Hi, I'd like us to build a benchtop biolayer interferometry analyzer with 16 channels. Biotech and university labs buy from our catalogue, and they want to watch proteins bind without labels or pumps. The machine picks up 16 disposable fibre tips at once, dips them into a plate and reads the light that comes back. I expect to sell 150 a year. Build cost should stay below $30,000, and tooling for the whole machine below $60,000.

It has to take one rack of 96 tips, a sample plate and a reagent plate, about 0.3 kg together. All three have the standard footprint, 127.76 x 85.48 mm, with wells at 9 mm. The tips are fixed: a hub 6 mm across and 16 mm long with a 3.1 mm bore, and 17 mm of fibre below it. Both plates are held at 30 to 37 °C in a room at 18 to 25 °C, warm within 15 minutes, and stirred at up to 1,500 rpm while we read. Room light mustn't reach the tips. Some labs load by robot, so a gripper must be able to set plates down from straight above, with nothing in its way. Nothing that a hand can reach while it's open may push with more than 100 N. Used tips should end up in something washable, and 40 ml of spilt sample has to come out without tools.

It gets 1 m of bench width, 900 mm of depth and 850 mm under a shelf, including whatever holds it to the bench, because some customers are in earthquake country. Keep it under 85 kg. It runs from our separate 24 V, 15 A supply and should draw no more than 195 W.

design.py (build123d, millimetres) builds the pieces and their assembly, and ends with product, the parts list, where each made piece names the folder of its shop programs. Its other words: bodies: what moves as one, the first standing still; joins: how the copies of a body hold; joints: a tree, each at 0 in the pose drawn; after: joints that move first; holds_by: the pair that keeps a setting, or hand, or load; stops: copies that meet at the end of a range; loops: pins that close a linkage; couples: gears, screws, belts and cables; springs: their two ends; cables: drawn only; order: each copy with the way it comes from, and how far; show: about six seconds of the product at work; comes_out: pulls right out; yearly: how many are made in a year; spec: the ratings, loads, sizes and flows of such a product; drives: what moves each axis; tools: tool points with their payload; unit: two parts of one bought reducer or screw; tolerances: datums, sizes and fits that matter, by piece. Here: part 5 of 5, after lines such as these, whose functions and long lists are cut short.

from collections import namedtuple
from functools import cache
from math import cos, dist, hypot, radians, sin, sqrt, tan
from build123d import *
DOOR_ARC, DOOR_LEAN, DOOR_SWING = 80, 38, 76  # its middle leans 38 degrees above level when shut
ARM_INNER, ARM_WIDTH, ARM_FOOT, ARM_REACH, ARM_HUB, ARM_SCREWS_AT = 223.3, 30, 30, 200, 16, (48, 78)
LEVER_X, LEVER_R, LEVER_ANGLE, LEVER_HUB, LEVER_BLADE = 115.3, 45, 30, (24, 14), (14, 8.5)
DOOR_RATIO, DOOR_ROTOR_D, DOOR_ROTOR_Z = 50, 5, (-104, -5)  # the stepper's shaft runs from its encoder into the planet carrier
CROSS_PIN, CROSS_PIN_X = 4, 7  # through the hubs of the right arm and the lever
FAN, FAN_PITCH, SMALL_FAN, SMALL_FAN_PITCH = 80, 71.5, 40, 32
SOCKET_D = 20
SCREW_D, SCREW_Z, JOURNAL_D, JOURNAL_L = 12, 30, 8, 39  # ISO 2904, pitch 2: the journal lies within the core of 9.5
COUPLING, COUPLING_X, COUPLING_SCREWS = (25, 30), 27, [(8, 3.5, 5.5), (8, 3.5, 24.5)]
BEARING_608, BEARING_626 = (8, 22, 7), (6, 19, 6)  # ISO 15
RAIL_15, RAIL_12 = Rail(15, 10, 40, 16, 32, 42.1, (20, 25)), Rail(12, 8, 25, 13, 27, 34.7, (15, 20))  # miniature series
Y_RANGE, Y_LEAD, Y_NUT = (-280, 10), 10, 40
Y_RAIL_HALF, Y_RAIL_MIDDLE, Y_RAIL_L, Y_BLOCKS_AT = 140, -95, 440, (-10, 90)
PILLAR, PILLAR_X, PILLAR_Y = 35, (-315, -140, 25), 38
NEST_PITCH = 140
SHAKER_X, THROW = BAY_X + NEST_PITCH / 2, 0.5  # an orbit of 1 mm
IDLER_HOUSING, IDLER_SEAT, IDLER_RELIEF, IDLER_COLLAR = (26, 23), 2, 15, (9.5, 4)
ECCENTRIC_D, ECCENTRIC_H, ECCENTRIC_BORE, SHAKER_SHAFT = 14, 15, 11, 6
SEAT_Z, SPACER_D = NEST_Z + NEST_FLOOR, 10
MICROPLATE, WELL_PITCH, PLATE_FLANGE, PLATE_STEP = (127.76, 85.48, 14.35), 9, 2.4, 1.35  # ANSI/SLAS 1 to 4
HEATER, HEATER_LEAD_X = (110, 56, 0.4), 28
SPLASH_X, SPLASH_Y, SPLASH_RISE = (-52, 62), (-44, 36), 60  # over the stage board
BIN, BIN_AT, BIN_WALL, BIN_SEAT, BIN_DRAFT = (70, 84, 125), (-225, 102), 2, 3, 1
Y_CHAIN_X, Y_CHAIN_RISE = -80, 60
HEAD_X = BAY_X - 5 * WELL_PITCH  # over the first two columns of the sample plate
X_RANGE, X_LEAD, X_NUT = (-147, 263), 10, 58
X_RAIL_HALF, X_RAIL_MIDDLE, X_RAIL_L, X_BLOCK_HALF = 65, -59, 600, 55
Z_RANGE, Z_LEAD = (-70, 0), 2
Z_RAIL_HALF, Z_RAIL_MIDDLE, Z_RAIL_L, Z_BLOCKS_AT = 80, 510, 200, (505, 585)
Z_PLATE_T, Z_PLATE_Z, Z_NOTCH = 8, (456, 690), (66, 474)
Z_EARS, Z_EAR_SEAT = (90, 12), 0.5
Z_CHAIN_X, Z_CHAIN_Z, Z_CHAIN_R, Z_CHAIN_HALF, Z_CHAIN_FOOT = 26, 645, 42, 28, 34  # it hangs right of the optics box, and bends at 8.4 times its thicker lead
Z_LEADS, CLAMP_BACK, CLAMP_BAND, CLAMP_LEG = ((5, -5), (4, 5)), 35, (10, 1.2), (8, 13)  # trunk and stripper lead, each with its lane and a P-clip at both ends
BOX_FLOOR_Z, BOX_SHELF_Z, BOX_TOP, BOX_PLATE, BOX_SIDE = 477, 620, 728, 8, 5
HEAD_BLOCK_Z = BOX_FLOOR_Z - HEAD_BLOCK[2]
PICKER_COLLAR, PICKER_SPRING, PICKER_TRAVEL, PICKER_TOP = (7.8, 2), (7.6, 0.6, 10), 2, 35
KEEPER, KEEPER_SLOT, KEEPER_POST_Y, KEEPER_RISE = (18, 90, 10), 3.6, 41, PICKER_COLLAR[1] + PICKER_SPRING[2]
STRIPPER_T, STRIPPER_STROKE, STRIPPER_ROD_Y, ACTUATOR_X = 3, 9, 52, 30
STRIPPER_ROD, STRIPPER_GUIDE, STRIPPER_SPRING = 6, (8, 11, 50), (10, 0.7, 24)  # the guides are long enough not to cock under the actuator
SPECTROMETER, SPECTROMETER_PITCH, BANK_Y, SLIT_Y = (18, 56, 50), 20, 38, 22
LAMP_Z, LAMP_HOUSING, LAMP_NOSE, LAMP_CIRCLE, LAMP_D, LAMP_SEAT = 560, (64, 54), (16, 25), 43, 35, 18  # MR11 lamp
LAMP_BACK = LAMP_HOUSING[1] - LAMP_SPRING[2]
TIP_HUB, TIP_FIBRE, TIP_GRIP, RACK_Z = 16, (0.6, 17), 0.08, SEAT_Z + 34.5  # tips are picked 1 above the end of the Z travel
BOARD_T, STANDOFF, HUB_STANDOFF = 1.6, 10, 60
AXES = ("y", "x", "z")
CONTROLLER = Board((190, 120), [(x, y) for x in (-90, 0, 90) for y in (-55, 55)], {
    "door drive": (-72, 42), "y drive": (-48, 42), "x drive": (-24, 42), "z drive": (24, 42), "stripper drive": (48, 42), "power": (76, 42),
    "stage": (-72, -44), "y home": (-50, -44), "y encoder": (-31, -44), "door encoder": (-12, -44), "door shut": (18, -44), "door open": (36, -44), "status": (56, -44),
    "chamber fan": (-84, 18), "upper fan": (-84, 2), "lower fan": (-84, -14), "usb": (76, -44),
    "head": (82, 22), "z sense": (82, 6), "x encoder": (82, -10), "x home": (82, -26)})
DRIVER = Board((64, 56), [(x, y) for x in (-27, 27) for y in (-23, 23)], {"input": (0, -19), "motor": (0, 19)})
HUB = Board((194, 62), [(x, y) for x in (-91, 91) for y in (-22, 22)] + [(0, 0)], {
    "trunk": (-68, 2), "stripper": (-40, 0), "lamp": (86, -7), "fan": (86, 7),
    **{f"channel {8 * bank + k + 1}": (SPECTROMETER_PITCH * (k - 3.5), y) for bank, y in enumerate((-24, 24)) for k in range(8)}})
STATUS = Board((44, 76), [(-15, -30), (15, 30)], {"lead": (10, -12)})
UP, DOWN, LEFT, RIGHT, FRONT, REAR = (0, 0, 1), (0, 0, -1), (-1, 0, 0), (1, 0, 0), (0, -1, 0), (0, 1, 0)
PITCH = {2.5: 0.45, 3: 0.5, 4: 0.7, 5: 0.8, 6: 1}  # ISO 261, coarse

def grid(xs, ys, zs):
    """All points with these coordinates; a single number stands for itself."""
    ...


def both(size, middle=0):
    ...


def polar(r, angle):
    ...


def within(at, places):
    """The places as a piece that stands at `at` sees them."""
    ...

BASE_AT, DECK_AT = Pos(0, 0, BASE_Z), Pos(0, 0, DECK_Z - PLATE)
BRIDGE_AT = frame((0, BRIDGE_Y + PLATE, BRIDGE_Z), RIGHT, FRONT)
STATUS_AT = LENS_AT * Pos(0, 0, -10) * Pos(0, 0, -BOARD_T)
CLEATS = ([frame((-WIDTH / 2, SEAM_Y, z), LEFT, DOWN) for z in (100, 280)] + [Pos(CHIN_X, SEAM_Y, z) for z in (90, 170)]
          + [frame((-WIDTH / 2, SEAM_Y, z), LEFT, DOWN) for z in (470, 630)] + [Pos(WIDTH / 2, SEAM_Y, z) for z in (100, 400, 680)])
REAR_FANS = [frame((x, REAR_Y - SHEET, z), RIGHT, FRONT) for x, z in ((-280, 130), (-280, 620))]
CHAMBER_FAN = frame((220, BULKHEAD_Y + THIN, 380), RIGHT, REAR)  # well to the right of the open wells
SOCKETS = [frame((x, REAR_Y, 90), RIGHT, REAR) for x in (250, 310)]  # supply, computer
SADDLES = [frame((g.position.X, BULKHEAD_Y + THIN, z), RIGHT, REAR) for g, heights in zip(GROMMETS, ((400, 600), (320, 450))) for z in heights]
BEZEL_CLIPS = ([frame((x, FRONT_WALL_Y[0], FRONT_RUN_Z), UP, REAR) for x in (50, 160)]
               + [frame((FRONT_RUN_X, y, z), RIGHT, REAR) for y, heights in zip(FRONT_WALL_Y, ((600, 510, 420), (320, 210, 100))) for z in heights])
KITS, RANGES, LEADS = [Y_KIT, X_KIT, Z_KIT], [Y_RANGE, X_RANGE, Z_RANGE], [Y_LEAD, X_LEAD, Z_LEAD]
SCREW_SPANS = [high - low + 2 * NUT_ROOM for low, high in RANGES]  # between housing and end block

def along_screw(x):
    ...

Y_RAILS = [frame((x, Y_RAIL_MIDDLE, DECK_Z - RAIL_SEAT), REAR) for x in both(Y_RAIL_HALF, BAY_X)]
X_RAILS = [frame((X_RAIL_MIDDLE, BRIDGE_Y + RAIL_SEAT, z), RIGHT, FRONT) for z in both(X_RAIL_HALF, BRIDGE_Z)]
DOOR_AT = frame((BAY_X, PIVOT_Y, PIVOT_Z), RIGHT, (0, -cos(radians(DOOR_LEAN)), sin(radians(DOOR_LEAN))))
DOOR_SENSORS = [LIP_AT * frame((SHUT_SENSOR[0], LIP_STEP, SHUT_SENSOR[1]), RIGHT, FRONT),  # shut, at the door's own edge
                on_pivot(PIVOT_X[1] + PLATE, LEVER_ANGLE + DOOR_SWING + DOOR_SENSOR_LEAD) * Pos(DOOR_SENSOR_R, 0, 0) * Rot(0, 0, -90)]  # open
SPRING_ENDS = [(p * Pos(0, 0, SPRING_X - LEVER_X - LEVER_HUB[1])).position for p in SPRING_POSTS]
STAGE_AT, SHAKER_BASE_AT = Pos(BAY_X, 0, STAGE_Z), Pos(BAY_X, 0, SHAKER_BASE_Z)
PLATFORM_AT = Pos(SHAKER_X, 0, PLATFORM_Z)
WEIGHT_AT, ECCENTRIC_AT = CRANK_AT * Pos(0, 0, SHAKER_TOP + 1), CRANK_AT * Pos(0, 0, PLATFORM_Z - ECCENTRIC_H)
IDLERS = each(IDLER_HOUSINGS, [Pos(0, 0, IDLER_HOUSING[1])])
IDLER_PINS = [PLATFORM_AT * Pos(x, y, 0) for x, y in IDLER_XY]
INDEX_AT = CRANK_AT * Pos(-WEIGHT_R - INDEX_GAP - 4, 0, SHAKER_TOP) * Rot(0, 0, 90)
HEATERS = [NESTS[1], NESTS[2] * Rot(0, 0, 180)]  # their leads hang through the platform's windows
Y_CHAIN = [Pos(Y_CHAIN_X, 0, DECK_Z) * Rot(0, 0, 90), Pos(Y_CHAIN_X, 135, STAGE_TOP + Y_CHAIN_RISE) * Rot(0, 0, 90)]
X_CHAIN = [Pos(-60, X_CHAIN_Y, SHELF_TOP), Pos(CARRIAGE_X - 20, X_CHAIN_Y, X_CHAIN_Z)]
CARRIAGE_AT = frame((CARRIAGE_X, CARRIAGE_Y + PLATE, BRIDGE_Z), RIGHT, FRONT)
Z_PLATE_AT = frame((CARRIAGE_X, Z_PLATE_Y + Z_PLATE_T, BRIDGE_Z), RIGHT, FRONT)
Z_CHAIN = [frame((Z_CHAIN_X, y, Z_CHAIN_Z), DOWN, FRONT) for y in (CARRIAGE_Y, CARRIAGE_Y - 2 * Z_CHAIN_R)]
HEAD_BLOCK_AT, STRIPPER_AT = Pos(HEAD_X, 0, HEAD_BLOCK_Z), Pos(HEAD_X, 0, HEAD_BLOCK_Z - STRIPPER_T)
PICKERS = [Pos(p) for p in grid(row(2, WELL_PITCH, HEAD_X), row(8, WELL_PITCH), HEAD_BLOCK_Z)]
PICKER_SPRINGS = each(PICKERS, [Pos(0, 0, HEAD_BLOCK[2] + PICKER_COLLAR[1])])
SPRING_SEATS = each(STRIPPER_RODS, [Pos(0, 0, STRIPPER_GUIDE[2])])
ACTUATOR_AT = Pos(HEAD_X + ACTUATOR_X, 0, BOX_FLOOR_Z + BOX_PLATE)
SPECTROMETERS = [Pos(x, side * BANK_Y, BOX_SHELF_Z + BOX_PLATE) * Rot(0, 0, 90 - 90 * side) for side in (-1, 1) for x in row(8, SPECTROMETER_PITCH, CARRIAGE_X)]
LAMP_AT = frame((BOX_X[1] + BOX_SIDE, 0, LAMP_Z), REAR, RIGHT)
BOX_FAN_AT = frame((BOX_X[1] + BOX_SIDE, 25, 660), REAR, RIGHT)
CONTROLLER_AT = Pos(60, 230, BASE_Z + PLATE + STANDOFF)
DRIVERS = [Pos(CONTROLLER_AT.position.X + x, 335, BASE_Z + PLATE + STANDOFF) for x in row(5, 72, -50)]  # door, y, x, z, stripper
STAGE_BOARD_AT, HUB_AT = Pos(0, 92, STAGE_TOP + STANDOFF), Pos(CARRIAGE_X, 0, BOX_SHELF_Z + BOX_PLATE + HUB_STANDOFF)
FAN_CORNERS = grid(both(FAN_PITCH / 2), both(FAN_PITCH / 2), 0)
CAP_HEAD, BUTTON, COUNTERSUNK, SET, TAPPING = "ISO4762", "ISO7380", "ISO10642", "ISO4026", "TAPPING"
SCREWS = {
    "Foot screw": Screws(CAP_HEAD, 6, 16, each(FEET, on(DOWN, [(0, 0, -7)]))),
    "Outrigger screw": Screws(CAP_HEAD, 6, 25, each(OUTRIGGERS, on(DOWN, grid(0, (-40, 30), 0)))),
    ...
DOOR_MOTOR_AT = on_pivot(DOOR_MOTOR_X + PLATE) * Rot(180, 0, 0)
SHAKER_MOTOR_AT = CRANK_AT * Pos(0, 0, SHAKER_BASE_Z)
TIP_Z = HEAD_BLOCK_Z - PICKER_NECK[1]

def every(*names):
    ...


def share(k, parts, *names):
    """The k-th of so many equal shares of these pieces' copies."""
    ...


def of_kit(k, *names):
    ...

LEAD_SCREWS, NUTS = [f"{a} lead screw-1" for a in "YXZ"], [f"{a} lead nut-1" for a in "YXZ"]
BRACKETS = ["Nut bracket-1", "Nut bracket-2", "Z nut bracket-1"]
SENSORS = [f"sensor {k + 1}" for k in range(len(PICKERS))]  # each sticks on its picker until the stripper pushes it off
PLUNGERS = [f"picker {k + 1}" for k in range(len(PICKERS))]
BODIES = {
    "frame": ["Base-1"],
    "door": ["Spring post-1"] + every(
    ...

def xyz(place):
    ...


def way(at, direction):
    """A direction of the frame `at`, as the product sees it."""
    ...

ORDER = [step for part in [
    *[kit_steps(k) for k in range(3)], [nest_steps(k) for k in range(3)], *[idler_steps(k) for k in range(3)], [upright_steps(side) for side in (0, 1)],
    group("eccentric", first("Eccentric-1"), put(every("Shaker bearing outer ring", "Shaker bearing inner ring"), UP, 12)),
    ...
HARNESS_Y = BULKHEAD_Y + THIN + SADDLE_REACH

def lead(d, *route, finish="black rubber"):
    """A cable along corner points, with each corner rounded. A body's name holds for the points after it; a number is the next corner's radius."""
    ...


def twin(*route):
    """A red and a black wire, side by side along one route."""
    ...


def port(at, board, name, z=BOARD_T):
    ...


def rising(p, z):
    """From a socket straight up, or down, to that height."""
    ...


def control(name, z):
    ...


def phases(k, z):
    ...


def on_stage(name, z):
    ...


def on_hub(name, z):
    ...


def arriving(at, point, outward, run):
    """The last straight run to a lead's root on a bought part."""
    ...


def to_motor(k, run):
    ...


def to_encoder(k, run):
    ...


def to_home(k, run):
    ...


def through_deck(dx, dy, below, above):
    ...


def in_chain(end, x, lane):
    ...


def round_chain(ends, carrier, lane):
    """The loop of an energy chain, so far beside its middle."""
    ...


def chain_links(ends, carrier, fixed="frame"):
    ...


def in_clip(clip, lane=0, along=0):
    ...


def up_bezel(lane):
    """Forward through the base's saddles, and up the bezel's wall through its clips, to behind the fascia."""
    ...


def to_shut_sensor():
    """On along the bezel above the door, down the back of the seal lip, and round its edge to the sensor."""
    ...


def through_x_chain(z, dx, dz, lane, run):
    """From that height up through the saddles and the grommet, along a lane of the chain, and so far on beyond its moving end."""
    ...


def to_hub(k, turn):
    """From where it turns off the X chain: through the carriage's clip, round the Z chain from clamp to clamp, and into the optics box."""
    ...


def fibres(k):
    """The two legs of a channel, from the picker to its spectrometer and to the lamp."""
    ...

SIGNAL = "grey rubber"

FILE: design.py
# Rails: 24 V, 10 A at most, from a separate 15 A supply through the rear socket, the controller's 10 A fuse and its guard against a reversed supply.
#   The supply's switch cuts every drive, and no mains enters the cabinet.
#   Branch fuses on the controller: each driver 3 A, stage 6.3 A, head 2 A, fans 1 A, logic 0.5 A.
#   5 V, 1 A and 3.3 V, 0.3 A from the controller's converter and regulator; 5 V, 2 A and 12 V, 1 A from the hub's converters.
#   Each driver regulates a sine of 2.8 A crest (2 A rms), the door's of 0.29 A and Z's of 2.4 A, halves it at rest, and reports faults and stalls.
#   Z's and the door's currents are fixed by dividers, so that Z stalls at 420 N and the door at 1.5 N m, whatever the firmware does.
# Door gearmotor (0.2 A of its 1 A): driver 1, by its own lead through the deck. Its encoder and the open sensor: controller inputs, beside it.
# Shut sensor: a controller input, by a lead that is clipped along the bezel with that of the status lamps.
# Y motor (coils in series, 2 A): driver 2, by its own lead; Y encoder and home switch: controller inputs, by their own leads.
# X motor (coils in series, 2 A): driver 3, through the lower grommet; X encoder and home switch: controller inputs, beside it.
# Z motor (coils in parallel, for its speed; 1.7 A): driver 4, through the upper grommet and the X chain; Z encoder and home switch: the controller's Z sense input, beside it.
# Stripper actuator (2 A) and its home switch: driver 5 and a controller input, through the X chain, the Z chain and the hub.
# Shaker motor (24 V, 0.9 A, driver built in), index sensor and both heaters (1.7 A each): stage board, fed through the Y chain, on a bus of its own, with an enable line for the shaker from the interlock's gates.
# Lamp (12 V, 0.85 A, switched), optics fan and 16 spectrometers: hub, fed through the X chain and the Z chain, with a fast bus and a trigger line.
# Rear fans and chamber fan: a switch for each on the controller. Status lamps: controller outputs. Computer: USB socket.
# Plugs of one series and pin count on a board have one pin-out, so that no swapped lead meets a wrong rail.
# There are no brakes: the Z screw locks itself, and the door's spring holds it shut with 0.4 N m to spare.
# Interlock, in gates on the controller: unless the door itself is within 1.5 of shut, X, Z, stripper and shaker are off, and Y pushes with 70 N at most.
# In its firmware: X and Y move only with the head up, the stage comes out only with the door open, and two full steps of lag on any encoder stop the drives.
#   So does a shut sensor that doesn't let go as the door opens. The door's place is taken afresh from its two sensors, since its coupling may slip.
CABLES = [
    lead(7, *control("power", 90), (SOCKETS[0].position.X, 272, 90), SOCKETS[0] * Pos(0, 0, -18)),
    lead(4.5, *control("usb", 90), (SOCKETS[1].position.X, 186, 90), SOCKETS[1] * Pos(0, 0, -18), finish=SIGNAL),
    *[lead(4, *control(f"{name} drive", z), *rising(port(at, DRIVER, "input"), z)[::-1]) for name, at, z in zip(("door", *AXES, "stripper"), DRIVERS, (86, 80, 74, 74, 74))],
    *twin(*control("lower fan", 110), (-200, 216, 110), *arriving(REAR_FANS[0], (FAN / 2, -20, 12), RIGHT, 40)),
    *twin(*control("upper fan", 120), (-215, 232, 120), (-215, 386, 120), *arriving(REAR_FANS[1], (FAN / 2, -20, 12), RIGHT, 25)),
    *twin(*control("chamber fan", 130), (150, 268.5, 130), *arriving(CHAMBER_FAN, (-FAN / 2, 20, 12), LEFT, 30)),
    # door and status lamps
    lead(4, *phases(0, 148), (-134, 300, 148), (160, 300, 148), (160, -49, 148), *through_deck(4, -4, 148, 262), (259, -49, 262), *arriving(DOOR_MOTOR_AT, (21, 0, -82), RIGHT, 50)),
    lead(3, *control("door encoder", 130), (122, 100, 130), *through_deck(0, 0, 130, 274), (277, -34, 274), *arriving(DOOR_MOTOR_AT, (16, 0, -100), RIGHT, 70), finish=SIGNAL),
    lead(2.5, *control("door shut", 120), (205, 160, 120), *up_bezel(2), *to_shut_sensor(), finish=SIGNAL),
    lead(2.5, *control("door open", 110), (96, -49, 110), *through_deck(-4, -4, 110, 262), (116.75, -156, 262), *arriving(DOOR_SENSORS[1], (-13, 0, 2.75), LEFT, 18), finish=SIGNAL),
    lead(4, *control("status", 100), (195, 145, 100), *up_bezel(-2), in_clip(BEZEL_CLIPS[4], 2) + (0, 0, 30), *arriving(STATUS_AT, (*STATUS.ports["lead"], 0), DOWN, 25), finish=SIGNAL),
    # Y axis and stage
    lead(5, *phases(1, 160), (-62, 187, 160), *to_motor(0, 25)),
    lead(3, *control("y encoder", 160), (29, 204.5, 190), *to_encoder(0, 40), finish=SIGNAL),
    lead(2.5, *control("y home", 164.5), *to_home(0, 153), finish=SIGNAL),
    lead(6, *control("stage", 140), (-12, -40, 140), (Y_CHAIN_X, -40, 140), in_chain(Y_CHAIN[0], -40, 0), *round_chain(Y_CHAIN, "stage", 0), in_chain(Y_CHAIN[1], -38, 0),
         *on_stage("trunk", in_chain(Y_CHAIN[1], 0, 0).position.Z)[:0:-1]),
    *chain_links(Y_CHAIN, "stage"),
    lead(3, *on_stage("shaker", 286), (-50, 60, 286), *arriving(SHAKER_MOTOR_AT, (0, 21, -28), REAR, 35)),
    lead(2.5, *on_stage("index", 297), (20, 88, 297), *arriving(INDEX_AT, (13, 0, 2.75), RIGHT, 75), finish=SIGNAL),
    lead(4, *on_stage("heater 1", 306), (-50, 50, 306), (-122, 50, 306), "shaker platform", *arriving(HEATERS[0], (HEATER_LEAD_X, 0, -4.6), DOWN, 30), finish="red rubber"),
    lead(4, *on_stage("heater 2", 306), "shaker platform", *arriving(HEATERS[1], (HEATER_LEAD_X, 0, -4.6), DOWN, 30), finish="red rubber"),
    # X axis
    lead(5, *phases(2, 180), (10, 378, 200), (333, 378, 200), (333, HARNESS_Y - 4, 200), (333, HARNESS_Y - 4, 526), (333, 243, 526), *to_motor(1, 27)),
    lead(3, *control("x encoder", 170), (345, 220, 170), (345, 310, 170), (345, 310, 230), (333, HARNESS_Y + 4, 260), (333, HARNESS_Y + 4, 534), (333, 243, 534),
         *to_encoder(1, 27), finish=SIGNAL),
    lead(2.5, *control("x home", 160), (325, 204, 160), (325, HARNESS_Y, 160), (325, HARNESS_Y, 530), (325, 240.5, 530), *to_home(1, 48), finish=SIGNAL),
    # Z axis and head
    lead(3, *control("z sense", 195), (142, 300, 195), *through_x_chain(195, -4, -4, -10.5, 16), *to_encoder(2, 27), finish=SIGNAL),
    lead(5, *phases(3, 260), *through_x_chain(260, -4, 4, -6, 27), *to_motor(2, 30)),
    lead(2.5, *rising(port(CONTROLLER_AT, CONTROLLER, "z sense") + (4, 0, 0), 210), (146, 300, 210), *through_x_chain(210, 0, 0, -1.5, 45), (-197, 190, 746), (-160, 94.5, 742),
         *to_home(2, 36), finish=SIGNAL),
    lead(4, *phases(4, 320), *through_x_chain(320, 4, 4, 3, 52), *to_hub(1, 52)),
    lead(5, *control("head", 180), (142, 290, 180), *through_x_chain(180, 4, -4, 8.5, 58), *to_hub(0, 58)),
    *chain_links(X_CHAIN, "x carriage"), *chain_links(Z_CHAIN, "head", "x carriage"),
    lead(3, "head", *rising(port(HUB_AT, HUB, "stripper", 0), 655), (-138, 0, 630), *arriving(ACTUATOR_AT, (14, 0, 27), RIGHT, 13)),
    lead(3, *on_hub("lamp", 707), (-18, -3, 707), (64, -3, 707), *arriving(LAMP_AT, (0, 0, LAMP_BACK + 12), UP, 16), finish="white rubber"),
    *twin(*on_hub("fan", 708), (-19, 3, 708), (-4, 3, 708), *arriving(BOX_FAN_AT, (-13, SMALL_FAN / 2, 8), REAR, 12)),
    *[lead(2, *on_hub(f"channel {k + 1}", 700), *arriving(p, (0, 14, SPECTROMETER[2] + 4), UP, 18), finish=SIGNAL) for k, p in enumerate(SPECTROMETERS)],
    *[leg for k in range(len(PICKERS)) for leg in fibres(k)],
]


def made(material, finish, **more):
    return {"material": material, "finish": finish, **more}


def bought(name, material, finish, grams, threads=None, **more):
    return {"bought": name, "material": material, "finish": finish, "grams": grams, **({"threads": threads} if threads else {}), **more}


def thread(d, start, end, male=False, pitch=None):
    return {"male": male, "d": d, "pitch": pitch or PITCH[d], "from": list(start), "to": list(end)}


def taps(d, mouths, depth):
    """Threads that run down from these points; up, if the depth is negative."""
    return [thread(d, (x, y, z), (x, y, z - depth)) for x, y, z in mouths]


def standoff(d, length):
    return bought(f"hexagon standoff M{d} x {length}, male and female", "stainless steel 303", "steel", round(0.019 * d * d * length, 1),
                  [thread(d, (0, 0, 0), (0, 0, -6), male=True), *taps(d, [(0, 0, length)], 8)])


def rail_set(axis, rail, length, grams_a_metre, block_grams):
    name = f"profile rail and carriage miniature {rail.width}, standard, {length} long"
    return {f"{axis} rail": bought(name, "bearing steel", "ground steel", round(grams_a_metre * length / 1000)),
            f"{axis} rail block": bought(name, "bearing steel", "ground steel", block_grams, taps(3, grid(both(rail.holes[0] / 2), both(rail.holes[1] / 2), rail.top), 3.8))}


def screw_set(k):
    axis, name = AXES[k].upper(), f"lead screw Tr{SCREW_D} x {LEADS[k]} P2 with anti-backlash nut, {SCREW_SPANS[k]} long, ends machined"
    return {f"{axis} lead screw": bought(name, "stainless steel 304", "rolled steel", round(0.74 * SCREW_SPANS[k] + 20), [thread(JOURNAL_D, (0, 0, 16), (0, 0, 27), True, 1)]),
            f"{axis} lead nut": bought(name, "acetal (POM)", "black plastic", 9)}


ALLOY, SHEET_ALLOY = "aluminium 6061-T6", "aluminium 5052-H32"
WHITE, GREY, BLACK, BRIGHT, BEIGE = "#dedbcf paint", "#3b3f43 paint", "#1d1d20 paint", "aluminium", "#cfc9b0 paint"
MADE = {
    "Bezel": made("ABS", WHITE), "Chin": made("ABS", WHITE), "Door": made("ABS", GREY), "Fascia": made("acrylic", "#2b2c2f plastic"),
    "Status lens": made("resin", "clear"), "Door flag": made("stainless steel 430", "stainless steel"), "Cleat": made(ALLOY, BRIGHT),
    "Bench strap": made("steel DC01", BEIGE), "Bench pad": made("PA12", "#ddd8c6 plastic"),
    **dict.fromkeys(("Left cover", "Right cover", "Top cover", "Rear panel"), made(SHEET_ALLOY, WHITE)),
    **dict.fromkeys(("Liner", "Bulkhead", "Seal lip", "Chain bracket", "Z chain bracket", "Splash cover", "Optics box cover", "Optics box back"), made(SHEET_ALLOY, BLACK)),
    **dict.fromkeys(("Base", "Upright", "Post", "Bridge", "Shelf", "Drive housing", "Bearing cap", "End block", "Nut bracket", "Z nut bracket", "Door arm",
                     "Door motor bracket", "Idler housing", "Rack spacer", "X carriage", "Z plate"), made(ALLOY, BRIGHT)),
    **dict.fromkeys(("Deck", "Pivot bracket", "Stage plate", "Shaker base", "Shaker platform", "Nest", "Optics box left side", "Optics box right side",
                     "Optics box floor", "Spectrometer shelf", "Head block", "Lamp housing", "Lamp cap", "Outrigger", "Drip tray", "Picker keeper"),
                    made(ALLOY, "black anodised aluminium")),
    **dict.fromkeys(("Top rail", "Door tube"), made("aluminium 6063-T6", BRIGHT)),
    **dict.fromkeys(("Bearing spacer", "Door shaft", "Door stop cam", "Eccentric", "Idler crank", "Picker", "Stripper rod"), made("stainless steel 303", "stainless steel")),
    **dict.fromkeys(("Home flag", "Stripper plate", "Lamp spring"), made("stainless steel 304", "stainless steel")),
    **dict.fromkeys(("Door spring", "Stripper spring", "Picker spring"), made("spring steel", "steel")),
    **dict.fromkeys(("Door lever", "Counterweight"), made("mild steel S235", "zinc steel")), "Stripper guide": made("phosphor bronze", "bronze"),
    "Plate clip": made("stainless spring steel 301", "stainless steel", flexible=True),
    "Nest spacer": made("phenolic laminate", "#7a4a24 plastic"), "Waste bin": made("PP", "#8d9094 plastic"),
    **dict.fromkeys(("Controller board", "Motor driver board", "Stage board", "Optics hub board", "Status board"), made("FR4", "green")),
}
AXIS_MOTOR = "NEMA stepper motor 23, 56 x 56, D shaft 8, 1.2 N m, 8 leads, 2 A and 4 mH in series, 4 A and 1 mH in parallel, with 1000-line encoder"
DOOR_MOTOR = f"NEMA stepper motor 17, 0.2 N m, 1 A, with planetary gearbox 42, {DOOR_RATIO}:1, 5 N m, holes on 35, and 1000-line encoder"
SHAKER_MOTOR = "brushless DC motor 42 x 40, 24 V, 15 W, 0.05 N m, 3000 rpm, with built-in driver and Hall encoder"
ACTUATOR = "captive linear stepper actuator NEMA 11, double stack, 2 A, 90 N, stroke 12, with home switch"
SUPPLY_SOCKET, USB_SOCKET = "locking panel socket M20, 4 poles, 24 V 15 A, with nut", "USB type B panel socket M20, with nut"
SOCKET_THREAD, SOCKET_NUT_THREAD = [thread(SOCKET_D, (0, 0, 0), (0, 0, -18), True, 1)], [thread(SOCKET_D, (0, 0, 0), (0, 0, -4), pitch=1)]
COUPLING_THREADS = [thread(3, (x, -0.5, z), (x, -8, z)) for x, y, z in COUPLING_SCREWS]
BOUGHT = {
    **{name: {"bought": f"{s.standard} {'' if s.standard == TAPPING else 'M'}{s.d}x{s.length}"} for name, s in SCREWS.items()},
    **dict.fromkeys(("Base dowel", "Deck dowel", "Bridge dowel", "Housing dowel", "End block dowel", "Head dowel", "Rest pin", "Side cover peg"), {"bought": "ISO2338 5x20"}),
    "Pivot pin": {"bought": "ISO2338 10x24"}, "Door stop pin": {"bought": "ISO2338 8x20"}, "Lock nut, thread lock": {"bought": "ISO4035 M8x1"}, "Bumper": {"bought": "FOOT 8x8"},
    "Door sensor nut": {"bought": "ISO4032 M3"}, "Front foot": {"bought": "FOOT 40x10"},
    **{f"{hub} cross pin": bought(f"slotted spring pin ISO 8752 {CROSS_PIN} x {length}, heavy duty", "spring steel", "blackened steel", round(0.06 * length, 1))
       for hub, length in (("Arm", ARM_WIDTH), ("Tube", ARM_WIDTH), ("Lever", LEVER_HUB[0]))},
    "Stop cam washer": bought("large or penny washer ISO7093 M4, 12 x 1, zinc steel", "mild steel", "zinc steel", 0.77),
    "Lip tape": bought("double-sided acrylic foam tape 15 x 0.8, cut to length", "foam", "dark grey rubber", 4),
    "Door seal": bought("self-adhesive lip seal profile 10 x 7, lip 0.7 thick, 40 Shore A, cut to length", "rubber EPDM", "black rubber", 9, flexible=True),
    "Bearing cushion": bought("rubber sleeve 19 x 25 x 6, 50 Shore A", "rubber NBR", "black rubber", 1.5),
    "Condenser lens": bought("aspheric condenser lens 12 mm, f 10.5 mm, glass", "glass", "clear glass", 1.2),
    **dict.fromkeys(("Fixed bearing outer ring", "Fixed bearing inner ring", "Shaker bearing outer ring", "Shaker bearing inner ring"), {"bought": "BEARING 608"}),

    **dict.fromkeys([f"{place} bearing {ring} ring" for place in ("End", "Idler", "Pin") for ring in ("outer", "inner")], {"bought": "BEARING 626"}),
    "Foot": bought("rubber foot 50 x 25, screw hole M6, 68 kg", "rubber", "black rubber", 48),
    "Grommet": bought("rubber grommet for a 25 mm hole, bore 19", "rubber", "black rubber", 3, flexible=True),
    "Cable bush": bought("rubber cable bush for a 16 mm hole in a 5 mm panel, bore 13", "rubber", "black rubber", 1, flexible=True),
    "Deck bush": bought("rubber cable bush for a 20 mm hole in a 10 mm panel, bore 17", "rubber", "black rubber", 2, flexible=True),
    "Wire saddle": bought("self-adhesive wire saddle, opening 18 x 18, 36 high", "PA6", "white plastic", 2),
    **{f"{place} wire clip": bought("self-adhesive wire clip 16 x 16, opening 12 x 6", "PA6", "white plastic", 0.7) for place in ("Bezel", "Lip", "Carriage", "Box")},
    **{f"{name} clamp": bought(f"nylon P-clip {d} mm, 10 wide, M4, black", "PA6", "black plastic", 0.6, flexible=True) for name, (d, lane) in zip(("Trunk", "Stripper lead"), Z_LEADS)},
    "Pivot bush": bought("flanged plain bush 10 x 12 x 10, flange 18, plastic", "PA6", "dark grey plastic", 0.7),
    "Spring post": bought("anchor post for tension springs, M4, 8 x 16, grooved", "stainless steel 303", "steel", 5, [thread(4, (0, 0, 0), (0, 0, -6), male=True)]),
    "Base standoff": standoff(3, STANDOFF), "Stage standoff": standoff(3, STANDOFF), "Hub standoff": standoff(3, HUB_STANDOFF),
    "Chain standoff": standoff(3, Y_CHAIN_RISE), "Pillar": standoff(4, PILLAR), "Tray post": standoff(4, PILLAR), "Keeper post": standoff(3, KEEPER_RISE),
    "Splash cover standoff": standoff(3, SPLASH_RISE),
    **rail_set("Y", RAIL_15, Y_RAIL_L, 1060, 59), **rail_set("X", RAIL_15, X_RAIL_L, 1060, 59), **rail_set("Z", RAIL_12, Z_RAIL_L, 650, 34),
    **screw_set(0), **screw_set(1), **screw_set(2),
    "Axis motor": bought(AXIS_MOTOR, "laminated steel", "black paint", 720), "Axis motor shaft": bought(AXIS_MOTOR, "steel", "steel", 14),
    "Coupling": bought("clamping jaw coupling 25 x 30, bores 8 and 8, 7.5 N m", "aluminium", "aluminium", 32, COUPLING_THREADS),
    "Slip coupling": bought("one-way wrap-spring slip coupling 28 x 30, clamping hubs, bores 8 and 8; drives with 8 N m one way, slips at 0.6 N m the other", "steel", "steel", 70, COUPLING_THREADS),
    "Door gearmotor": bought(DOOR_MOTOR, "steel", "zinc steel", 626, taps(4, [(*polar(17.5, a), 0) for a in (45, 135, 225, 315)], 8)),
    "Door gearmotor rotor": bought(DOOR_MOTOR, "steel", "steel", 14), "Door gearmotor shaft": bought(DOOR_MOTOR, "steel", "steel", 16),
    "Shaker motor": bought(SHAKER_MOTOR, "laminated steel", "black paint", 280, taps(3, grid(both(15.5), both(15.5), 0), 5.5)),
    "Shaker motor shaft": bought(SHAKER_MOTOR, "steel", "steel", 9),
    "Stripper actuator": bought(ACTUATOR, "laminated steel", "black paint", 170, taps(2.5, grid(both(11.5), both(11.5), 0), 5.5)),
    "Stripper actuator rod": bought(ACTUATOR, "stainless steel 303", "steel", 10, taps(3, [(0, 0, BOX_FLOOR_Z + BOX_PLATE - HEAD_BLOCK_Z)], 7)),
    "Home sensor": bought("slotted optical home switch, slot 5 mm, 5 V", "PC", "black plastic", 3),
    **{name: bought(f"flat inductive proximity sensor 26 x 8 x 5.5, sensing at its {face}, 5 to 24 V, range 3 mm", "PBT-GF30", "orange plastic", 4)
       for name, face in (("Door sensor", "top"), ("Index sensor", "side"))},
    "Foil heater": bought("polyimide foil heater 110 x 56, 24 V 40 W, with thermistor and thermal fuse", "polyimide", "#b8641a plastic", 5),
    "Fan": bought("axial fan 80 x 80 x 25, 24 V 2 W, 64 m3/h, with M4 inserts", "PBT-GF30", "black plastic", 80, taps(4, FAN_CORNERS, -10)),
    "Optics fan": bought("axial fan 40 x 40 x 10, 24 V 1 W, 11 m3/h", "PBT-GF30", "black plastic", 15),
    "Supply socket": bought(SUPPLY_SOCKET, "brass", "chrome", 22, SOCKET_THREAD), "Supply socket nut": bought(SUPPLY_SOCKET, "brass", "chrome", 6, SOCKET_NUT_THREAD),
    "USB socket": bought(USB_SOCKET, "PA6", "black plastic", 9, SOCKET_THREAD), "USB socket nut": bought(USB_SOCKET, "PA6", "black plastic", 1, SOCKET_NUT_THREAD),
    **{f"{axis} chain end": bought(f"energy chain, inside 25 x 9, bend radius {radius}, {length} long, with two end brackets; one end with half of the links",
                                   "PA6-GF30", "black plastic", 10 + length // 10) for axis, radius, length in (("X", 35, 350), ("Y", 42, 300), ("Z", Z_CHAIN_R, 220))},
    "Spectrometer": bought("CCD spectrometer module, 2048 pixels, 400 to 700 nm, SMA 905, RS-485, 5 V 0.5 W", "aluminium", "#39424d paint", 95, taps(3, [(0, 16, 0)], -6)),
    "Lamp": bought("tungsten halogen reflector lamp MR11, 12 V 10 W, with leads", "glass", "chrome", 14),
    "Fibre bundle ferrule": bought("common ferrule of a branched 16-channel glass fibre bundle", "stainless steel 303", "steel", 14),
    "Microplate": bought("black microplate, 96 wells, ANSI/SLAS", "PP", "black plastic", 65, prop=True),
    "Sensor rack": bought("rack of 96 fibre biosensors", "PP", "#2f9e57 plastic", 45, prop=True),
    "Biosensor": bought("fibre biosensor tip", "PP", "white plastic", 0.2),
}

JOINS = [
    *[[f"Cleat-{k + 1}", "Chin-1" if k < 4 else "Bezel-1", "glue"] for k in range(len(CLEATS))],  # methacrylate
    *[[piece, "Bezel-1", "glue"] for piece in every("Fascia", "Status lens", "Lip tape", "Bezel wire clip")],  # acrylic adhesive, as for all clips and saddles
    *[[piece, "Seal lip-1", "glue"] for piece in every("Lip tape", "Door seal", "Lip wire clip")],
    *[[saddle, "Bulkhead-1" if k < len(SADDLES) else "Base-1", "glue"] for k, saddle in enumerate(every("Wire saddle"))],
    ["Carriage wire clip-1", "Chain bracket-1", "glue"], *[[clip, "Optics box back-1", "glue"] for clip in every("Box wire clip")],
    *[join for arm, pin in zip(every("Door arm"), every("Tube cross pin")) for join in (["Door tube-1", arm, "glue"], [pin, arm, "press"], [pin, "Door tube-1", "press"])],  # epoxy
    *[[arm, "Door-1", "glue"] for arm in every("Door arm")], ["Door flag-1", "Door-1", "glue"],  # methacrylate
    *[[foot, outrigger, "glue"] for foot, outrigger in zip(every("Front foot"), every("Outrigger"))], ["Condenser lens-1", "Lamp housing-1", "glue"],  # silicone
    # pivot pin, stop pin, rest pins and side cover pegs (m6 in H7) are pressed in with retaining compound, as nothing else keeps them
    ["Pivot pin-1", "Door arm-1", "press"], *[[pin, piece, "press"] for pin, hub in (("Arm cross pin-1", "Door arm-2"), ("Lever cross pin-1", "Door lever-1")) for piece in (hub, "Door shaft-1")],
    *[[f"Pivot bush-{k}", f"Pivot bracket-{k}", "press"] for k in (1, 2)], ["Door stop pin-1", "Pivot bracket-1", "press"],
    ["Slip coupling-1", "Door shaft-1", "clamp"], ["Slip coupling-1", "Door gearmotor shaft-1", "clamp"],
    *[[pin, f"Upright-{side + 1}", "press"] for side in (0, 1) for pin in share(side, 2, "Base dowel", "Deck dowel", "Bridge dowel", "Rest pin", "Side cover peg")],
    *[[pin, plate, "press"] for k, plate in enumerate(("Deck-1", "Bridge-1", "X carriage-1")) for pin in of_kit(k, "Housing dowel", "End block dowel")],
    *[[pin, "Head block-1", "press"] for pin in every("Head dowel", "Stripper guide")],
    *[join for k in range(3) for join in (
        [f"Coupling-{k + 1}", LEAD_SCREWS[k], "clamp"], [f"Coupling-{k + 1}", f"Axis motor shaft-{k + 1}", "clamp"],
        [f"End bearing inner ring-{k + 1}", LEAD_SCREWS[k], "press"],
        [f"Bumper-{2 * k + 1}", f"Drive housing-{k + 1}", "glue"], [f"Bumper-{2 * k + 2}", f"End block-{k + 1}", "glue"])],
    # the shaker's inner rings are pressed on; its outer rings slide in, with retaining compound, or sit in their cushions
    ["Shaker bearing outer ring-1", "Shaker platform-1", "glue"], ["Shaker bearing inner ring-1", "Eccentric-1", "press"],
    *[[ring, f"Idler housing-{k + 1}", "glue"] for k in range(3) for ring in share(k, 3, "Idler bearing outer ring")],
    *[[ring, f"Idler crank-{k + 1}", "press"] for k in range(3) for ring in share(k, 3, "Idler bearing inner ring", "Pin bearing inner ring")],
    *[[cushion, piece, "press"] for cushion, ring in zip(every("Bearing cushion"), every("Pin bearing outer ring")) for piece in (ring, "Shaker platform-1")],
    ["Foil heater-1", "Nest-2", "glue"], ["Foil heater-2", "Nest-3", "glue"],
    ["Waste bin-1", "Stage plate-1", "rests"], ["Sensor rack-1", "Microplate-1", "rests"], *[["Drip tray-1", post, "rests"] for post in every("Tray post")],
    *[[plate, nest, "rests"] for plate, nest in zip(every("Microplate"), every("Nest"))],
]

SLIDES, CARRIERS = ("stage y", "head x", "head z"), ("frame", "frame", "x carriage")
OPEN = {"door": DOOR_SWING}
DIP = SEAT_Z + 3 + 4 + TIP_HUB + TIP_FIBRE[1] - TIP_Z  # the fibre's end 4 above the well's floor

product = {
    "name": "Benchtop biolayer interferometry analyzer, 16 channels",
    "yearly": 150,
    "pieces": {**{name: {"folder": name.lower().replace(" ", "_"), **entry} for name, entry in MADE.items()}, **BOUGHT},
    "bodies": BODIES,
    "joins": JOINS,
    "joints": [
        {"name": "door", "type": "hinge", "on": "frame", "moves": "door", "at": xyz(DOOR_AT), "axis": RIGHT, "range": [0, DOOR_SWING]},
        {"name": "door rotor", "type": "hinge", "on": "frame", "moves": "door rotor", "at": xyz(DOOR_MOTOR_AT * Pos(0, 0, sum(DOOR_ROTOR_Z) / 2)), "axis": RIGHT},
        # only the travel out of the chamber waits for the door
        {"name": "stage y", "type": "slide", "on": "frame", "moves": "stage", "at": xyz(STAGE_AT), "axis": REAR, "range": Y_RANGE, "after": OPEN},
        {"name": "head x", "type": "slide", "on": "frame", "moves": "x carriage", "at": xyz(CARRIAGE_AT), "axis": RIGHT, "range": X_RANGE},
        # at its lower stop the fibres are still 2.5 above the wells' floor, and over the rack the pickers are at the end of their travel
        {"name": "head z", "type": "slide", "on": "x carriage", "moves": "head", "at": xyz(Z_PLATE_AT), "axis": UP, "range": Z_RANGE},
        *[{"name": f"{axis} screw", "type": "hinge", "on": carrier, "moves": f"{axis} screw", "at": xyz(kit * along_screw(0)), "axis": way(kit, RIGHT)}
          for axis, carrier, kit in zip(AXES, CARRIERS, KITS)],
        {"name": "shaker", "type": "hinge", "on": "stage", "moves": "shaker crank", "at": xyz(ECCENTRIC_AT), "axis": UP},
        {"name": "orbit", "type": "hinge", "on": "shaker crank", "moves": "shaker platform", "at": xyz(PLATFORM_AT), "axis": UP},
        *[{"name": f"idler {k + 1}", "type": "hinge", "on": "stage", "moves": f"idler {k + 1}", "at": xyz(p), "axis": UP} for k, p in enumerate(IDLERS)],
        {"name": "stripper", "type": "slide", "on": "head", "moves": "stripper", "at": xyz(STRIPPER_AT), "axis": DOWN, "range": [0, STRIPPER_STROKE]},
        *[{"name": name, "type": "slide", "on": "head", "moves": name, "at": xyz(p), "axis": UP, "range": [0, PICKER_TRAVEL]} for name, p in zip(PLUNGERS, PICKERS)],
        *[{"name": SENSORS[k], "type": "slide", "on": PLUNGERS[k], "moves": SENSORS[k], "at": xyz(p), "axis": DOWN, "range": [0, 10],
           "comes_out": True, "holds_by": [f"Biosensor-{k + 1}", f"Picker-{k + 1}"]} for k, p in enumerate(PICKERS)],
    ],
    "stops": [
        *[{"joint": "door", "at": end, "between": ["Door arm-1", stop]} for end, stop in ((0, "Door stop cam-1"), (DOOR_SWING, "Door stop pin-1"))],
        *[{"joint": SLIDES[k], "at": end, "between": [BRACKETS[k], bumper]} for k in range(3) for end, bumper in zip(RANGES[k][::-1], of_kit(k, "Bumper"))],
        {"joint": "stripper", "at": 0, "between": ["Stripper plate-1", "Head block-1"]},
        {"joint": "stripper", "at": STRIPPER_STROKE, "between": ["Stripper rod-1", "Stripper guide-1"]},
        *[{"joint": name, "at": end, "between": [picker, stop]} for name, picker in zip(PLUNGERS, every("Picker")) for end, stop in ((0, "Head block-1"), (PICKER_TRAVEL, "Picker keeper-1"))],
    ],
    "couples": [
        {"follows": "door rotor", "drive": "door", "ratio": DOOR_RATIO, "between": every("Door gearmotor rotor", "Door gearmotor shaft"), "unit": True},
        *[{"follows": f"{AXES[k]} screw", "drive": SLIDES[k], "ratio": -360 / LEADS[k], "between": [LEAD_SCREWS[k], NUTS[k]], "unit": True} for k in range(3)],
    ],
    "loops": [{"between": [f"idler {k + 1}", "shaker platform"], "at": xyz(p), "axis": UP} for k, p in enumerate(IDLER_PINS)],
    "springs": [
        {"copy": "Door spring-1", "from": ["door", xyz(SPRING_ENDS[0])], "to": ["frame", xyz(SPRING_ENDS[1])]},
        *[{"copy": f"Stripper spring-{k + 1}", "from": ["head", xyz(p)], "to": ["stripper", xyz(p * Pos(0, 0, STRIPPER_SPRING[2]))]} for k, p in enumerate(SPRING_SEATS)],
        *[{"copy": f"Picker spring-{k + 1}", "from": [PLUNGERS[k], xyz(p)], "to": ["head", xyz(p * Pos(0, 0, PICKER_SPRING[2]))]} for k, p in enumerate(PICKER_SPRINGS)],
        {"copy": "Lamp spring-1", "from": ["head", xyz(LAMP_AT * Pos(0, 0, LAMP_BACK))], "to": ["head", xyz(LAMP_AT * Pos(0, 0, LAMP_HOUSING[1]))]},
    ],
    "drives": [
        # the door's torques are those of its gearmotor at the full 1 A; the divider on its driver holds it to 1.5 N m, against the spring's 0.6
        # it closes by its spring and the 0.6 N m at which the coupling slips: 13 N at most on a finger
        # the gearbox passes 73%: the stepper's 0.2 N m make 7.3 N m at rest, and its 0.15 N m at 250 rpm make 5.5
        {"joint": "door", "by": every("Door gearmotor", "Door gearmotor rotor"), "rated": 5, "peak": 7, "speed": 30},
        {"joint": "stage y", "by": ["Axis motor-1", "Axis motor shaft-1"], "rated": 150, "peak": 400, "speed": 100},
        {"joint": "head x", "by": ["Axis motor-2", "Axis motor shaft-2"], "rated": 150, "peak": 400, "speed": 200},
        {"joint": "head z", "by": ["Axis motor-3", "Axis motor shaft-3"], "rated": 300, "peak": 420, "speed": 50},
        {"joint": "shaker", "by": every("Shaker motor", "Shaker motor shaft"), "rated": 0.05, "peak": 0.12, "speed": 9000},
        {"joint": "stripper", "by": every("Stripper actuator", "Stripper actuator rod"), "rated": 90, "peak": 110, "speed": 10},
    ],
    "tools": [{"on": "Head block-1", "at": xyz(HEAD_BLOCK_AT), "payload_kg": 0.005},
              {"on": "Stage plate-1", "at": xyz(STAGE_AT), "payload_kg": 0.3}],
    "tolerances": {  # bearing seats are drawn at the middle of their bands
        "Eccentric": {"datums": [[0, 0, ECCENTRIC_BORE], [SHAKER_SHAFT / 2, 0, 2]],
                      "features": [{"at": [THROW + BEARING_608[0] / 2, 0, ECCENTRIC_H + 3], "size": "js5", "position": 0.03}]},
        "Idler crank": {"datums": [[IDLER_COLLAR[0] / 2 - 0.5, 0, 0], [BEARING_626[0] / 2, 0, -6]],
                        "features": [{"at": [BEARING_626[0] / 2, 0, -6], "size": "js5"},
                                     {"at": [THROW + BEARING_626[0] / 2, 0, IDLER_COLLAR[1] + 3], "size": "js5", "position": 0.03}]},
        # the rails' seats are measured from the face that carries the drive, so the plate's thickness doesn't shift the nut
        **{plate: {"datums": [[-300, 30, 0]], "features": [{"at": xyz(rail * Pos(10, 0, 0)), "place": 0.05} for rail in within(at, rails)]}
           for plate, at, rails in (("Deck", DECK_AT, Y_RAILS), ("Bridge", BRIDGE_AT, X_RAILS))},
        "Z plate": {"datums": [[60, 40, 0]], "features": [{"at": [x, 0, Z_PLATE_T - Z_EAR_SEAT], "place": 0.05} for x in both(Z_EARS[0] / 2 - 1)]},
        "together": [  # dowel holes are finish-reamed in pairs, and the cross pins' holes are drilled through both pieces
            *[["Upright", plate] for plate in ("Base", "Deck", "Bridge")],
            *[[support, plate] for support in ("Drive housing", "End block") for plate in ("Deck", "Bridge", "X carriage")],
            ["Optics box floor", "Head block"], ["Door shaft", "Door arm"], ["Door shaft", "Door lever"], ["Door tube", "Door arm"]]},
    "cables": CABLES,
    "order": ORDER,
    "show": [
        {"move": OPEN, "seconds": 1},
        {"move": {"stage y": Y_RANGE[0]}, "seconds": 1},
        {"move": {"stage y": 0}, "seconds": 0.9},
        {"move": {"head z": DIP}, "seconds": 0.4},
        {"move": {"shaker": 1440}, "light": True, "seconds": 0.7, "steady": True},
        {"move": {"head z": 0}, "seconds": 0.4},
        {"move": {"head x": NEST_PITCH + 10 * WELL_PITCH}, "seconds": 0.7},
        {"move": {"head z": DIP}, "seconds": 0.4},
        {"move": {"shaker": 2520}, "seconds": 0.5, "steady": True},
        {"move": {"head z": 0}, "seconds": 0.4},
        {"move": {"head x": BIN_AT[0] - HEAD_X, "stage y": -BIN_AT[1]}, "seconds": 0.7},
        {"move": {"head z": DIP}, "seconds": 0.3},
        {"move": {"stripper": STRIPPER_STROKE, **dict.fromkeys(SENSORS, STRIPPER_STROKE)}, "seconds": 0.3},
        {"move": {"stripper": 0, "door": 0}, "seconds": 0.9},
    ],
    "spec": {
        "size": [None, 800, 770],  # 800 wide without the bench strap
        "grams": 68200, "volts": 24, "watts": 195,
        "hot": {"Foil heater-1": 45, "Foil heater-2": 45},
        "loads": [{"on": "Picker keeper-1", "newtons": 480, "way": UP}, {"on": "Head block-1", "newtons": 480, "way": UP}, {"on": "Nest-1", "newtons": 480, "way": DOWN}],
    },
}
